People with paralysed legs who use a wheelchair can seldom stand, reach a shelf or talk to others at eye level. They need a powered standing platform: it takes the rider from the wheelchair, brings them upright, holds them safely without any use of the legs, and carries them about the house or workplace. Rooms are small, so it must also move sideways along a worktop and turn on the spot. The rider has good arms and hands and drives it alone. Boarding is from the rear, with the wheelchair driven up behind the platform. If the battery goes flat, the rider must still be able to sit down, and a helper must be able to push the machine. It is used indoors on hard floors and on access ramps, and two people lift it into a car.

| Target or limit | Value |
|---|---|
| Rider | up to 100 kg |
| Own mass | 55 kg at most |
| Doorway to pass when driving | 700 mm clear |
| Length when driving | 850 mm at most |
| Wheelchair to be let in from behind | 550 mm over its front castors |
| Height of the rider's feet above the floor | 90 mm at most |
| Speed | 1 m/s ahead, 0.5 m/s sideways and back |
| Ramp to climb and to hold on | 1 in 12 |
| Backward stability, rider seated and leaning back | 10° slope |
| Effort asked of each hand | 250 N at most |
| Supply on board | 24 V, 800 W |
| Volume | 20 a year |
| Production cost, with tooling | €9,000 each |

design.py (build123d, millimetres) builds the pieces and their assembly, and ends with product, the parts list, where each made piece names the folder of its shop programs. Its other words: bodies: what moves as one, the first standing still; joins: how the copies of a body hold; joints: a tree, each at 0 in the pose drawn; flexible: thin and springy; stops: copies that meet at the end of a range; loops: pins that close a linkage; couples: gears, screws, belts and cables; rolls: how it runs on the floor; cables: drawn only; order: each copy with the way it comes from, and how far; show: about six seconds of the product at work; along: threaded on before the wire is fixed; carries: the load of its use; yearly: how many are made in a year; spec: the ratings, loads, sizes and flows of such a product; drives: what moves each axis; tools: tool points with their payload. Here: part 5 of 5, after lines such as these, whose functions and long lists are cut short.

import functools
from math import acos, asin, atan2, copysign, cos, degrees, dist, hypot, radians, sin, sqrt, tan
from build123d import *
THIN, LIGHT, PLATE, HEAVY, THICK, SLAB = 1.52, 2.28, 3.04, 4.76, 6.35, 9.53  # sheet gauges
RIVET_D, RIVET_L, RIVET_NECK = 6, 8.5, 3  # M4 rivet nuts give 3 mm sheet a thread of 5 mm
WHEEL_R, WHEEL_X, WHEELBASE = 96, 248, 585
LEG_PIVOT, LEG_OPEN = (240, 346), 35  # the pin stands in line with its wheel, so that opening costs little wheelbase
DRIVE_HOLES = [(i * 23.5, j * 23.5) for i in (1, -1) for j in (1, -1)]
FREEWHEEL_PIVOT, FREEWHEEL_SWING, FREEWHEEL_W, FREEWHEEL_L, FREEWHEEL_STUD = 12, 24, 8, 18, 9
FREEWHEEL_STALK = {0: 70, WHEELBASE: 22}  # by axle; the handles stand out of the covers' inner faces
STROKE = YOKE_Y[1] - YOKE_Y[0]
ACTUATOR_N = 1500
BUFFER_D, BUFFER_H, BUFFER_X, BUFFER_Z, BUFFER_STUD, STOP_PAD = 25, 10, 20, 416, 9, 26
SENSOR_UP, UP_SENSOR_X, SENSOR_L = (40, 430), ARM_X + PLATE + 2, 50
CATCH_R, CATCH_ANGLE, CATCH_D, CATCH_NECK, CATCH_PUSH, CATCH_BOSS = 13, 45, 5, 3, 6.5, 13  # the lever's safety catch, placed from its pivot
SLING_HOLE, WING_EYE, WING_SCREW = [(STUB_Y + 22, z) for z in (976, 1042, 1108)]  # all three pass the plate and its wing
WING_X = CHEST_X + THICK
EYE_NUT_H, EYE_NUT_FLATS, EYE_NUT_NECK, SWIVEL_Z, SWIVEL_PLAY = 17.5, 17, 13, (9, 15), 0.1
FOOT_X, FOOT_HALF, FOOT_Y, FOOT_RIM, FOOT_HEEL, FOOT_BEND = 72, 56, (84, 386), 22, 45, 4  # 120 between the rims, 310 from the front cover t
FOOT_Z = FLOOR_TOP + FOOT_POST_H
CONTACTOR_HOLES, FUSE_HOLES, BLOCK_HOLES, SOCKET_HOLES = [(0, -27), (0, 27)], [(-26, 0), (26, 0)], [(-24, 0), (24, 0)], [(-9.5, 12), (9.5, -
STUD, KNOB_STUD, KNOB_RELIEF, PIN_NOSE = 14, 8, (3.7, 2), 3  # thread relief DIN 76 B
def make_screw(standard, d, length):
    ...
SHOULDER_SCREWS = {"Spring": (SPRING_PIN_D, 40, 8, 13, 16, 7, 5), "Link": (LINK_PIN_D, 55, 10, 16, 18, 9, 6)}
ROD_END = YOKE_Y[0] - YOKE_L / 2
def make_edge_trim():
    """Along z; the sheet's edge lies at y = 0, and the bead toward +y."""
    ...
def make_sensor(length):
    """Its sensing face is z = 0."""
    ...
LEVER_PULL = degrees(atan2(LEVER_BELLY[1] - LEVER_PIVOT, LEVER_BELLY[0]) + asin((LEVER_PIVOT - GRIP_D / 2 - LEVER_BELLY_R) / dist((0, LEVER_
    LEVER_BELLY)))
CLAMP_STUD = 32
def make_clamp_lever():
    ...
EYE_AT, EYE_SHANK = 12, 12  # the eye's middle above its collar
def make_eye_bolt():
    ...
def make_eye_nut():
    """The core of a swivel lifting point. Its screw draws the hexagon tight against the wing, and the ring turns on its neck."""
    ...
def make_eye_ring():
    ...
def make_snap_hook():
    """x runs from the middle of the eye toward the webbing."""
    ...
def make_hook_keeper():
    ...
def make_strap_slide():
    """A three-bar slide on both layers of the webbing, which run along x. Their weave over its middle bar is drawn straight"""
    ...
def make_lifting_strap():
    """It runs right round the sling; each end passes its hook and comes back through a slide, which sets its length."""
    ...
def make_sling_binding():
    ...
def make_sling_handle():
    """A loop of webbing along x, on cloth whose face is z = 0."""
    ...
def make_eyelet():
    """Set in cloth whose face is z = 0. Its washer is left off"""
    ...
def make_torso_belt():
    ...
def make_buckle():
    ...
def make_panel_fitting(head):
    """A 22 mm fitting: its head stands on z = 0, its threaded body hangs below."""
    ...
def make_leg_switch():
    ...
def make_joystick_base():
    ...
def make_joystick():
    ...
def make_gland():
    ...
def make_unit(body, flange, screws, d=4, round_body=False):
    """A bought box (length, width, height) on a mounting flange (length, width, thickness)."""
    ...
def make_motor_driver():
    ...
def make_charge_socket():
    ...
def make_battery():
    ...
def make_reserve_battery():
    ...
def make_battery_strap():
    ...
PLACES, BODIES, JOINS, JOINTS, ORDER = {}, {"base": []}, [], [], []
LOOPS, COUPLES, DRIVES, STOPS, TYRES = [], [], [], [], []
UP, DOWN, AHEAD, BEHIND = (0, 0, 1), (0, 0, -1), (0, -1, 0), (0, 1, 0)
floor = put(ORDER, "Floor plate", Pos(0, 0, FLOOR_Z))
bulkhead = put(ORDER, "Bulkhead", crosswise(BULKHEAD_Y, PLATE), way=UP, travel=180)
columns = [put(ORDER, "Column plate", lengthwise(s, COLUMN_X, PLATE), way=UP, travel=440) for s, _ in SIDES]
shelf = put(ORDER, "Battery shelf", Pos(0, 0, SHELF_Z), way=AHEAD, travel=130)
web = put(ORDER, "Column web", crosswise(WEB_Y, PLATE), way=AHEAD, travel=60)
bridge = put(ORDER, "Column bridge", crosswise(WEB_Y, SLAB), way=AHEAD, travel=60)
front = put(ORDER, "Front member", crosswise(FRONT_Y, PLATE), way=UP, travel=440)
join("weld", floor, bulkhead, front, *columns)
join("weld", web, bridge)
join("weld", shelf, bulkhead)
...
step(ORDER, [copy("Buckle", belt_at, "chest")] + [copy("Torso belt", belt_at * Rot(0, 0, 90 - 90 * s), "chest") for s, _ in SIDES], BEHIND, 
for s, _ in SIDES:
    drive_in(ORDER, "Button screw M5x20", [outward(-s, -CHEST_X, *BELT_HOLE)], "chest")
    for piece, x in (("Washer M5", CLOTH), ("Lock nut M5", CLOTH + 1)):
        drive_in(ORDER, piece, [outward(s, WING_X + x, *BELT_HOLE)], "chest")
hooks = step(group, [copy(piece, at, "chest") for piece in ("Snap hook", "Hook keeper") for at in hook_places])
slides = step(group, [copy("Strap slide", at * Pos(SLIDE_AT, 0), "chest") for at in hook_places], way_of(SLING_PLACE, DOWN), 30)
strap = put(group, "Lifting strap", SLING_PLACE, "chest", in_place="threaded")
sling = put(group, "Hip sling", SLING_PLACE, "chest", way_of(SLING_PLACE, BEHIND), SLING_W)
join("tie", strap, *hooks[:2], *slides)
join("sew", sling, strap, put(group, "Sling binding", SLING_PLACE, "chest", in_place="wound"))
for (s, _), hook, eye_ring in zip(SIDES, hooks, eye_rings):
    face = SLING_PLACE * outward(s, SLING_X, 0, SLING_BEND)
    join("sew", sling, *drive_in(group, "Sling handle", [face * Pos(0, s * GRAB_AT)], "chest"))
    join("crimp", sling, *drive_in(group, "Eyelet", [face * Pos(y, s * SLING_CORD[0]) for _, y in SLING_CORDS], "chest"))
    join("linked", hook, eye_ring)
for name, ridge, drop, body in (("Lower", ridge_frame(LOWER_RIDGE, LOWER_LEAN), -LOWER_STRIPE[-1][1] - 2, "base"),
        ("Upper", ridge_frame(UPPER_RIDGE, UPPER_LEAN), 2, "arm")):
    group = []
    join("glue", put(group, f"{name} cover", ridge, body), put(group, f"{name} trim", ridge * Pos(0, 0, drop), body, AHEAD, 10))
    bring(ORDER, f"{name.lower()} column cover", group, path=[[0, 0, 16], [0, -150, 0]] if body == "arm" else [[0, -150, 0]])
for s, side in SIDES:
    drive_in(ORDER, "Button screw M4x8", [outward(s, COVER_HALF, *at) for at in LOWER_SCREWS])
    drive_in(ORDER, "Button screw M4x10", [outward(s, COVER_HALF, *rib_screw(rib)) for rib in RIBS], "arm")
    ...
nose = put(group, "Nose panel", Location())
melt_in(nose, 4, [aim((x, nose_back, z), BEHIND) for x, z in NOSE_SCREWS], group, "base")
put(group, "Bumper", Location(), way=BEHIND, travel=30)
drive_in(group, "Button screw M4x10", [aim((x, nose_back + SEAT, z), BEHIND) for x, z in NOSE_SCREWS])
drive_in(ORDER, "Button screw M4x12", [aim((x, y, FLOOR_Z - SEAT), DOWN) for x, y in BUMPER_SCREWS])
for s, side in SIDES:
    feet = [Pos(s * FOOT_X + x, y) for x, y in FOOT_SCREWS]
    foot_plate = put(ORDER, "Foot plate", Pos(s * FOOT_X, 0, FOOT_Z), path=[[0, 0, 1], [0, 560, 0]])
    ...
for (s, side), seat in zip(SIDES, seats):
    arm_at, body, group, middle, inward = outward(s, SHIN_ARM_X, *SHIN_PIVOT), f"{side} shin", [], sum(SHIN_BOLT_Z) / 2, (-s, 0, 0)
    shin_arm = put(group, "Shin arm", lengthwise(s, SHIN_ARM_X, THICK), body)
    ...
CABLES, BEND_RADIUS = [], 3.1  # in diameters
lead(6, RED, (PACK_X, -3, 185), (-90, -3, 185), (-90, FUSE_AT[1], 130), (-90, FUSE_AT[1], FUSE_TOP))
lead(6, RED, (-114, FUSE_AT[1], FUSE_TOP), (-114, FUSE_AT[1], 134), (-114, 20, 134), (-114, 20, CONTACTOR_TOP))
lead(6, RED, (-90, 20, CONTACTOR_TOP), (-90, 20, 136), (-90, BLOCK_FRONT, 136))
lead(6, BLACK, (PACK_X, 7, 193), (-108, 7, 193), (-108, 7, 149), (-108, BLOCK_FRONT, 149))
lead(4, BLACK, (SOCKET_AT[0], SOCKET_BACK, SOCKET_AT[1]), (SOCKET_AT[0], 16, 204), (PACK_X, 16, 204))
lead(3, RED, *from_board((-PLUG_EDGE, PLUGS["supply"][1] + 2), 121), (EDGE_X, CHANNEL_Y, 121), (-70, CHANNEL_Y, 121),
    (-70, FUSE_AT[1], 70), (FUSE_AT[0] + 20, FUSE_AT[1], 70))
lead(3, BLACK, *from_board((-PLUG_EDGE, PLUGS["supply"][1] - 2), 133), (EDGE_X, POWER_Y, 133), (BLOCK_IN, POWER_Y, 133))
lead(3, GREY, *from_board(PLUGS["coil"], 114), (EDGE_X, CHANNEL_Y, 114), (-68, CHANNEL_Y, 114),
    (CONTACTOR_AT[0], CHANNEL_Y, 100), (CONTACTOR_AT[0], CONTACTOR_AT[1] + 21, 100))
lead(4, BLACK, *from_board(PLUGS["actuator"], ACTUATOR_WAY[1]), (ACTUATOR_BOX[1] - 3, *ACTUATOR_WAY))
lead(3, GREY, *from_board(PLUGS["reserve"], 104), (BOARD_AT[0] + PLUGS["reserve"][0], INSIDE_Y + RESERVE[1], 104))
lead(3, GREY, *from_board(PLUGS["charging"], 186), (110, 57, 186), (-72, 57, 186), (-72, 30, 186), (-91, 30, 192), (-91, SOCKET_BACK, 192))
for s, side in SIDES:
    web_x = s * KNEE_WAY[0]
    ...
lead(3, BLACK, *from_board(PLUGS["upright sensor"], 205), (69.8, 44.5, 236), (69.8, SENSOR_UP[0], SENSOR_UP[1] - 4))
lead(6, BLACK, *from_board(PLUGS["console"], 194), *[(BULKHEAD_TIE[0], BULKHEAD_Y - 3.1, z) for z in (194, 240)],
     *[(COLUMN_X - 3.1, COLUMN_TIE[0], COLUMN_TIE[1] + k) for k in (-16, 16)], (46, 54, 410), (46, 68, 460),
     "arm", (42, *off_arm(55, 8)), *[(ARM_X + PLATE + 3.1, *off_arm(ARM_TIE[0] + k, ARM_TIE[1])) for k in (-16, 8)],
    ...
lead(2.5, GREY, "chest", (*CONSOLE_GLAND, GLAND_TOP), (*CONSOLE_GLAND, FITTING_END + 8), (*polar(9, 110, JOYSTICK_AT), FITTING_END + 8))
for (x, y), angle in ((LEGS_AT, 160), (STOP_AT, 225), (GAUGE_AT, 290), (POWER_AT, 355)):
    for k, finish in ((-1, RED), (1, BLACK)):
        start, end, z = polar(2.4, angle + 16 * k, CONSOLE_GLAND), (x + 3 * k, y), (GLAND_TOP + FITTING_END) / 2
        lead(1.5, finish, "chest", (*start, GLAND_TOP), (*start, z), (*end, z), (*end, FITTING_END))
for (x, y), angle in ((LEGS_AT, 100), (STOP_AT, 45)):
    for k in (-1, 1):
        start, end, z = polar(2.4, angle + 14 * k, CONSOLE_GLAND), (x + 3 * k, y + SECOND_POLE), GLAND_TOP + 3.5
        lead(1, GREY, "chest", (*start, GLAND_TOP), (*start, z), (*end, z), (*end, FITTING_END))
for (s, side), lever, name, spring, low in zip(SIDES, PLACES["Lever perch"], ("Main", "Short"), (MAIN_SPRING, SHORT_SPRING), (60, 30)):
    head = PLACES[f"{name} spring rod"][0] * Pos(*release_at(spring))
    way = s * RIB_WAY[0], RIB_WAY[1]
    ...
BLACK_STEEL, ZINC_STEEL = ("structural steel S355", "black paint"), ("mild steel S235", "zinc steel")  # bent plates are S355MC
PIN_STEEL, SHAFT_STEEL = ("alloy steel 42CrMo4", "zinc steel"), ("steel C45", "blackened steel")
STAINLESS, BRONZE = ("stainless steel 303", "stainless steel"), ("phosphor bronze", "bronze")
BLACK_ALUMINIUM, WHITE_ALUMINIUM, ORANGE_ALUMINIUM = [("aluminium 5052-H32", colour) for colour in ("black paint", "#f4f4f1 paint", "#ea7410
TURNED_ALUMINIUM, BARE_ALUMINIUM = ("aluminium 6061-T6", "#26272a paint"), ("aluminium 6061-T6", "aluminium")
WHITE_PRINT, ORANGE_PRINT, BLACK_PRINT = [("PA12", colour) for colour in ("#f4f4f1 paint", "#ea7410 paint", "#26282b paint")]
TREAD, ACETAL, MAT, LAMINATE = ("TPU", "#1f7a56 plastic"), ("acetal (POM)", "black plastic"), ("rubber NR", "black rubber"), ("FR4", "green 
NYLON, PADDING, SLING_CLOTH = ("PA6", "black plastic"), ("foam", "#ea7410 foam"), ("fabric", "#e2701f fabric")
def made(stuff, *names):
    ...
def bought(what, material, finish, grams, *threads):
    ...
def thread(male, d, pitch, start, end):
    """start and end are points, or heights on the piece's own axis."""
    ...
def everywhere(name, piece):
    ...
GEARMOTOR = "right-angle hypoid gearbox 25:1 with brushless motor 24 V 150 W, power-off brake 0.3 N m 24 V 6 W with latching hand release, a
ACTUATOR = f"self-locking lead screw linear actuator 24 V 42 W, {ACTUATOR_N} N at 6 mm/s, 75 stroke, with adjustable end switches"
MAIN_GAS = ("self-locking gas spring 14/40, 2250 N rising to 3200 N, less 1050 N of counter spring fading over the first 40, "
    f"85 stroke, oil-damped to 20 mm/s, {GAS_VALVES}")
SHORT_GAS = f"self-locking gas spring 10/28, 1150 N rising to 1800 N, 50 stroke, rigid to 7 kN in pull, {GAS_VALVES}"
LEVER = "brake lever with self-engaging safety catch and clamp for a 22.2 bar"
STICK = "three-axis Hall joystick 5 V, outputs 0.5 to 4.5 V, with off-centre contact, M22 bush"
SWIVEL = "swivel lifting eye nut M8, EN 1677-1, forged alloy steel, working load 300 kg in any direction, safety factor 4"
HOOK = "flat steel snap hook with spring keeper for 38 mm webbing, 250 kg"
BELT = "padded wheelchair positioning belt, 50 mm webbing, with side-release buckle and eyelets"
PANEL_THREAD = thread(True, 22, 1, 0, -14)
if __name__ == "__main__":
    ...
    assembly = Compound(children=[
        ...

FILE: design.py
        *everywhere("Clamp lever", make_clamp_lever()),  # Clamp lever
        *everywhere("Eye bolt", make_eye_bolt()),  # Eye bolt
        *everywhere("Eye nut", make_eye_nut()),  # Eye nut
        *everywhere("Eye ring", make_eye_ring()),  # Eye ring
        *everywhere("Snap hook", make_snap_hook()),  # Snap hook
        *everywhere("Hook keeper", make_hook_keeper()),  # Hook keeper
        *everywhere("Lifting strap", make_lifting_strap()),  # Lifting strap
        *everywhere("Strap slide", make_strap_slide()),  # Strap slide
        *everywhere("Sling binding", make_sling_binding()),  # Sling binding
        *everywhere("Sling handle", make_sling_handle()),  # Sling handle
        *everywhere("Eyelet", make_eyelet()),  # Eyelet
        *everywhere("Edge trim", make_edge_trim()),  # Edge trim
        *everywhere("Buckle", make_buckle()),  # Buckle
        *everywhere("Torso belt", make_torso_belt()),  # Torso belt
        *everywhere("Reserve battery", make_reserve_battery()),  # Reserve battery
        *everywhere("Battery", make_battery()),  # Battery
        *everywhere("Battery strap", make_battery_strap()),  # Battery strap
        *everywhere("Motor driver", make_motor_driver()),  # Motor driver
        *everywhere("Contactor", make_unit((42, 42, 58), (24, 66, 3), CONTACTOR_HOLES, round_body=True)),  # Contactor
        *everywhere("Main fuse", make_unit((40, 22, 24), (64, 22, 3), FUSE_HOLES)),  # Main fuse
        *everywhere("Terminal block", make_unit((36, 30, 24), (60, 30, 3), BLOCK_HOLES)),  # Terminal block
        *everywhere("Charge socket", make_charge_socket()),  # Charge socket
        *everywhere("Leg sensor", make_sensor(SENSOR_L)),  # Leg sensor
        *everywhere("Upright sensor", make_sensor(SENSOR_L)),  # Upright sensor
        *everywhere("Joystick base", make_joystick_base()),  # Joystick base
        *everywhere("Joystick", make_joystick()),  # Joystick
        *everywhere("Stop button", make_panel_fitting([(27, 0), (27, 4), (16, 4), (16, 14), (30, 14), (30, 21), (20, 25)])),  # Stop button
        *everywhere("Battery gauge", make_panel_fitting([(29, 0), (29, 3)])),  # Battery gauge
        *everywhere("Power button", make_panel_fitting([(26, 0), (26, 2), (18, 2), (18, 4)])),  # Power button
        *everywhere("Leg switch", make_leg_switch()),  # Leg switch
        *everywhere("Cable gland", make_gland()),  # Cable gland
        *everywhere("Button screw M3x6", make_screw("ISO7380", 3, 6)),  # Button screw M3x6
        *everywhere("Button screw M4x8", make_screw("ISO7380", 4, 8)),  # Button screw M4x8
        *everywhere("Button screw M4x10", make_screw("ISO7380", 4, 10)),  # Button screw M4x10
        *everywhere("Button screw M4x12", make_screw("ISO7380", 4, 12)),  # Button screw M4x12
        *everywhere("Button screw M5x10", make_screw("ISO7380", 5, 10)),  # Button screw M5x10
        *everywhere("Console screw", make_screw("ISO7380", 5, 12)),  # Console screw
        *everywhere("Button screw M5x16", make_screw("ISO7380", 5, 16)),  # Button screw M5x16
        *everywhere("Button screw M5x20", make_screw("ISO7380", 5, 20)),  # Button screw M5x20
        *everywhere("Button screw M6x12", make_screw("ISO7380", 6, 12)),  # Button screw M6x12
        *everywhere("Button screw M6x14", make_screw("ISO7380", 6, 14)),  # Button screw M6x14
        *everywhere("Button screw M6x25", make_screw("ISO7380", 6, 25)),  # Button screw M6x25
        *everywhere("Button screw M8x25", make_screw("ISO7380", 8, 25)),  # Button screw M8x25
        *everywhere("Cap screw M3x6", make_screw("ISO4762", 3, 6)),  # Cap screw M3x6
        *everywhere("Cap screw M4x16", make_screw("ISO4762", 4, 16)),  # Cap screw M4x16
        *everywhere("Cap screw M8x35", make_screw("ISO4762", 8, 35)),  # Cap screw M8x35
    ])

product = {
    "name": "Powered standing platform on four mecanum wheels",
    "yearly": 20,
    "pieces": {
        **made(BLACK_STEEL, "Floor plate", "Bulkhead", "Column plate", "Battery shelf", "Column web",
            "Column bridge", "Front member", "Spring cheek", "Link lug",
               "Hinge boss", "Inner wall", "Side rail", "Pivot web", "Pivot deck", "Cover tab", "Rear beam", "Leg keel", "Leg tube", "Leg plate",
               "Leg gusset", "Wheel plate A", "Wheel plate B", "Arm plate", "Arm strip", "Arm hub", "Top boss", "Lower rib", "Upper rib", "Handle",
               "Parallel link", "Link boss", "Chest bracket left", "Chest bracket right", "Cover post", "Foot post", "Shin seat", "Shin boss", "Shin arm",
               "Shin bracket", "Leg stop", "Stop pad", "Mudguard left", "Mudguard right", "Anti-tip bracket"),
        **made(PIN_STEEL, "Leg pin", "Roller sleeve", "Hinge pin", "Chest pin"),
        **made(ZINC_STEEL, "Tie rod", "Yoke"),
        **made(BRONZE, "Link bush", "Guide shoe", "Link spacer"),
        **made(TURNED_ALUMINIUM, "Bearing housing", "Wheel hub", "Hub cap"),
        **made(BARE_ALUMINIUM, "Bearing spacer"),
        **made(STAINLESS, "Bearing sleeve", "Hub spacer", "End washer", "Anti-tip bush"),
        **made(SHAFT_STEEL, "Wheel shaft"),
        **made(TREAD, "Roller"),
        **made(NYLON, "Roller core", "Anti-tip roller"),
        **made(LAMINATE, "Controller board"),
        **made(ACETAL, "Spring spacer"),
        **made(BLACK_ALUMINIUM, "Chest plate", "Console lid", "Chest wing", "Shin shell"),
        **made(BLACK_PRINT, "Console"),
        **made(PADDING, "Wing pad", "Chest pad", "Shin pad"),
        **made(SLING_CLOTH, "Hip sling"),
        **made(WHITE_ALUMINIUM, "Lower cover", "Upper cover"),
        **made(ORANGE_PRINT, "Lower trim", "Upper trim", "Wheel guard left", "Wheel guard right", "Leg trim left", "Leg trim right", "Nose panel"),
        **made(WHITE_PRINT, "Side cover left", "Side cover right", "Front cover left", "Front cover right", "Leg cover left", "Leg cover right", "Bumper"),
        **made(ORANGE_ALUMINIUM, "Foot plate"),
        **made(MAT, "Foot mat"),
        **{name: {"bought": ("ISO7380 " if name.startswith("Button") else "ISO4762 ") + name.split()[-1]} for name in PLACES if " screw M" in name},
        **{name: {"bought": size} for name, size in {
            "Lock nut M5": "ISO7040 M5", "Lock nut M6": "ISO7040 M6", "Axle screw": "ISO7380 M8x16 with locking patch", "Lock nut M12": "ISO7040 M12",
            "Nut M5": "ISO4032 M5", "Nut M8": "ISO4032 M8", "Stop screw": "ISO4017 M8x35", "Sensor nut": "ISO4035 M8x1", "Dome nut": "DIN1587 M5",
            "Lock nut M8": "ISO7040 M8", "Washer M12": "ISO7089 M12", "Washer M6": "ISO7089 M6", "Washer M5": "ISO7089 M5",
            "Lock nut M10": "ISO7040 M10", "Washer M8": "ISO7089 M8", "Washer M10": "ISO7089 M10", "Thin nut M5": "ISO4035 M5",
            "Standoff": "STANDOFF M3x12", "Insert M3": "INSERT M3x5", "Insert M4": "INSERT M4x8",
            "Chest clip": "DIN6799 10", "Stop dowel": "ISO2338 5x20", "Bearing inner ring": "BEARING 6004",
            "Bearing outer ring": "BEARING 6004", "Cable gland": "GLAND M12",
        }.items()},
        "Roller bolt": {"bought": "ISO4762 M5x70", "finish": "zinc steel"},
        "Console screw": {"bought": "ISO7380 M5x12", "finish": "zinc steel"},
        **{f"{kind} pin": bought(f"hexagon socket shoulder screw ISO 7379, {d} x {length}, thread M{m}, 12.9", "steel", "blackened steel", grams,
            thread(True, m, pitch, -length, -length - tail))
            for (kind, (d, length, m, tail, *_)), pitch, grams in zip(SHOULDER_SCREWS.items(), (1.25, 1.5), (39, 73))},
        "Rivet nut": bought("steel rivet nut M4, flush head, for a 6 hole in 2 to 3.5 sheet", "steel",
            "zinc steel", 1.2, thread(False, 4, 0.7, -RIVET_NECK, -RIVET_L)),
        "Friction lining": bought("moulded friction lining ring 50 x 34 x 2, friction 0.45", "phenolic laminate", "dark grey plastic", 4),
        "Gland nut": bought("lock nut M12x1.5 for a cable gland", "PA6", "black plastic", 1, thread(False, 12, 1.5, 0, 4)),
        "Panel nut": bought("panel nut M22x1", "brass C360", "nickel", 5, thread(False, 22, 1, 0, 4)),
        "Leg shims": bought("shim rings DIN 988, 20 x 28, stacked to 1.5", "steel", "steel", 3.5),
        "Wide washer": bought("wide washer DIN 9021, 8.4 x 24 x 2", "steel", "blackened steel", 6),
        "Hub key": bought("parallel key DIN 6885 A 6 x 6 x 14", "steel C45", "steel", 4),
        "Drive key": bought("parallel key DIN 6885 A 5 x 5 x 28", "steel C45", "steel", 5),
        "Leg bush": bought("flanged sintered bronze bush 20 x 25 x 20", "sintered bronze", "bronze", 28),
        "Hinge bush": bought("flanged sintered bronze bush 16 x 20 x 16", "sintered bronze", "bronze", 14),
        "Top bush": bought("flanged sintered bronze bush 12 x 16 x 12", "sintered bronze", "bronze", 8),
        "Gearbox": bought(GEARMOTOR, "aluminium", "aluminium", 760, *[thread(False, 6, 1, (x, y, -HEAVY), (x, y, -HEAVY - 12)) for x, y in DRIVE_HOLES]),
        "Gearbox output": bought(GEARMOTOR, "steel", "steel", 115),
        "Motor": bought(GEARMOTOR, "steel", "black paint", 620),
        "Motor rotor": bought(GEARMOTOR, "steel", "steel", 250),
        "Brake": bought(GEARMOTOR, "steel", "zinc steel", 290),
        "Brake release": bought(GEARMOTOR, "steel", "zinc steel", 9, thread(False, 5, 0.8, FREEWHEEL_L, FREEWHEEL_L - FREEWHEEL_STUD - 2)),
        **{f"{end} freewheel handle": bought(f"lever handle M5 with ball knob, {FREEWHEEL_STALK[y]} long", "steel", "black paint", grams,
            thread(True, 5, 0.8, 0, -FREEWHEEL_STUD)) for end, y, grams in (("Front", 0, 24), ("Rear", WHEELBASE, 10))},
        "Encoder": bought(GEARMOTOR, "PBT-GF30", "black plastic", 30),
        "Leg actuator": bought(ACTUATOR, "aluminium", "aluminium", 760),
        "Actuator rod": bought(ACTUATOR, "stainless steel", "stainless steel", 140, thread(False, 8, 1.25, (0, ROD_END, 0), (0, ROD_END - 16, 0))),
        "Main spring": bought(MAIN_GAS, "steel", "black paint", 720),
        "Main spring rod": bought(MAIN_GAS, "steel", "blackened steel", 340),

        "Short spring": bought(SHORT_GAS, "steel", "grey paint", 270),
        "Short spring rod": bought(SHORT_GAS, "steel", "blackened steel", 160),
        "Buffer": bought("polyurethane buffer 25 x 10, 90 Shore A, with M6 stud", "TPU", "black rubber", 14, thread(True, 6, 1, 0, -BUFFER_STUD)),
        "Edge trim": bought("self-adhesive edge trim with a soft bead, for 1.5 sheet", "rubber", "#f4f4f1 rubber", 18),
        "Hinge knob": bought("ball knob 25 with M8 bush", "bakelite", "white plastic", 12, thread(False, 8, 1.25, 0, STUD)),
        "Chest knob": bought("ball knob DIN 319, 20, M5, aluminium", "aluminium", "aluminium", 10, thread(False, 5, 0.8, 0, KNOB_STUD + 1)),
        "Grip": bought("bicycle grip 125 for a 22.2 bar", "rubber", "black rubber", 55),
        "Grommet": bought("push-in rubber grommet for a 12 hole, 7 bore", "rubber", "black rubber", 0.7),
        "Wide grommet": bought("push-in rubber grommet for a 25 hole, 19 bore", "rubber", "black rubber", 2),
        "Cable tie": {**bought("cable tie 3.6 x 100", "PA6", "black plastic", 0.3), "flexible": True},
        "Loom tie": {**bought("cable tie 3.6 x 140", "PA6", "black plastic", 0.4), "flexible": True},
        "Lever perch": bought(LEVER, "aluminium", "black paint", 45),
        "Lever blade": bought(LEVER, "aluminium", "black paint", 25),
        "Lever catch": bought(LEVER, "stainless steel", "stainless steel", 5),
        "Clamp lever": bought("adjustable clamp lever M8x32 with thrust bearing", "zinc", "black paint", 75, thread(True, 8, 1.25, 0, -CLAMP_STUD)),
        "Eye bolt": bought("eye bolt M5", "stainless steel", "stainless steel", 8, thread(True, 5, 0.8, 0, -EYE_SHANK)),
        "Eye nut": bought(SWIVEL, "steel", "zinc steel", 20, thread(False, 8, 1.25, 0, EYE_NUT_H)),
        "Eye ring": bought(SWIVEL, "steel", "zinc steel", 75),
        "Snap hook": bought(HOOK, "steel", "zinc steel", 50),
        "Hook keeper": {**bought(HOOK, "spring steel", "zinc steel", 0.4), "flexible": True},
        "Lifting strap": bought("polyester webbing 38 x 2, 15 kN", "fabric", "#e2701f fabric", 55),
        "Strap slide": bought("steel three-bar harness slide for 38 mm webbing, 10 kN", "steel", "blackened steel", 35),
        "Sling binding": bought("polyester binding tape 22 wide", "fabric", "black fabric", 14),
        "Sling handle": bought("polyester webbing 20 x 2", "fabric", "black fabric", 3),
        "Eyelet": bought("sail eyelet with washer, 7 bore", "brass C260", "nickel", 1.5),
        "Buckle": bought(BELT, "acetal (POM)", "black plastic", 40),
        "Torso belt": bought(BELT, "fabric", "black fabric", 25),
        "Battery": bought("lithium-ion battery pack 7S6P 25.2 V 20 Ah with protection board, thermistor and fused charging port", "ABS", "black plastic", 2400),
        "Reserve battery": bought("lithium-ion battery pack 7S1P 25.2 V 0.8 Ah, 5 A, with protection board and adhesive pad", "ABS", "black plastic", 190),
        "Battery strap": bought("hook-and-loop strap 25 x 500", "fabric", "black fabric", 15),
        "Motor driver": bought("dual brushless motor driver 24 V, 2 x 15 A (25 A peak), with encoder inputs and serial port", "aluminium", "aluminium", 260),
        "Contactor": bought("DC contactor 80 A, coil 24 V 3 W", "PA6-GF30 V0", "black plastic", 190),
        "Main fuse": bought("MIDI fuse 50 A with a 5 A branch fuse, in a covered holder", "PA6-GF30 V0", "red plastic", 45),
        "Terminal block": bought("two-pole distribution block 100 A", "PA6-GF30 V0", "grey plastic", 70),
        "Charge socket": bought("XLR charging socket, 3 poles, D size", "zinc", "black paint", 25),
        "Leg sensor": bought("inductive proximity sensor M8x1 x 50, flush, 2 mm range, 24 V NPN open collector, normally open",
            "stainless steel", "stainless steel", 12, thread(True, 8, 1, 0, SENSOR_L)),
        "Upright sensor": bought("inductive proximity sensor M8x1 x 50, 4 mm range, 24 V NPN open collector, normally closed, side cable outlet",
            "stainless steel", "stainless steel", 16, thread(True, 8, 1, 0, SENSOR_L)),
        "Joystick base": bought(STICK, "PA6-GF30", "black plastic", 45, PANEL_THREAD),
        "Joystick": bought(STICK, "PA6-GF30", "black plastic", 20),
        "Stop button": bought("emergency stop button 22 mm, 2 NC, 24 V 6 A", "PA6", "red plastic", 35, PANEL_THREAD),
        "Battery gauge": bought("LED voltmeter 22 mm, 6 to 60 V", "PC", "#2440c8 plastic", 15, PANEL_THREAD),
        "Power button": bought("latching push button 22 mm, 24 V 6 A", "PA6", "black plastic", 25, PANEL_THREAD),
        "Leg switch": bought("selector switch 22 mm, open - off - shut with spring return, two poles, 24 V 1 A", "PA6", "black plastic", 30, PANEL_THREAD),
    },
    "bodies": BODIES,
    "joins": JOINS,
    "joints": JOINTS,
    "stops": STOPS,
    "loops": LOOPS,
    "couples": COUPLES,
    "drives": DRIVES,
    "rolls": {"along": AHEAD, "wheels": TYRES},
    "tools": [{"on": "Foot plate-1", "at": [0, sum(FOOT_Y) / 2, FOOT_Z + PLATE], "payload_kg": 100}],
    "carries": [{"on": ["Foot plate-1", "Foot plate-2"], "newtons": 1000}],
    "cables": CABLES,
    "order": ORDER,
    "show": [
        {"move": {"spread": round(STROKE, 1)}, "seconds": 1},
        {"move": {"left catch": CATCH_PUSH, "right catch": CATCH_PUSH}, "seconds": 0.1},
        {"move": {"left lever": round(LEVER_PULL, 1), "right lever": round(LEVER_PULL, 1)}, "seconds": 0.2},
        {"move": {"main spring rod": SPRING_STROKE}, "seconds": 1.2},
        {"move": {"main spring rod": 0}, "seconds": 1.3},
        {"move": {"left lever": 0, "right lever": 0}, "seconds": 0.2},
        {"move": {"left catch": 0, "right catch": 0}, "seconds": 0.1},
        {"move": {"spread": 0}, "seconds": 0.9},
        {"move": {"roll": 600}, "seconds": 1.6},
    ],
    "spec": {
        "grams": 55000, "size": [600, 830, 1200], "volts": 24, "watts": 800,
        "work": [{"drive": "spread", "by": "motor", "out": "left leg", "travel": LEG_OPEN, "newtons": 34000, "rated": ACTUATOR_N}],
        "loads": [
            {"on": "Shin shell-1", "newtons": 400, "way": AHEAD}, {"on": "Chest wing-1", "newtons": 390, "way": DOWN, "at": [WING_X, *SLING_HOLE]},
            {"on": "Chest plate-1", "newtons": 400, "way": AHEAD}, {"on": "Handle-1", "newtons": 250, "way": BEHIND},
        ],
    },
}
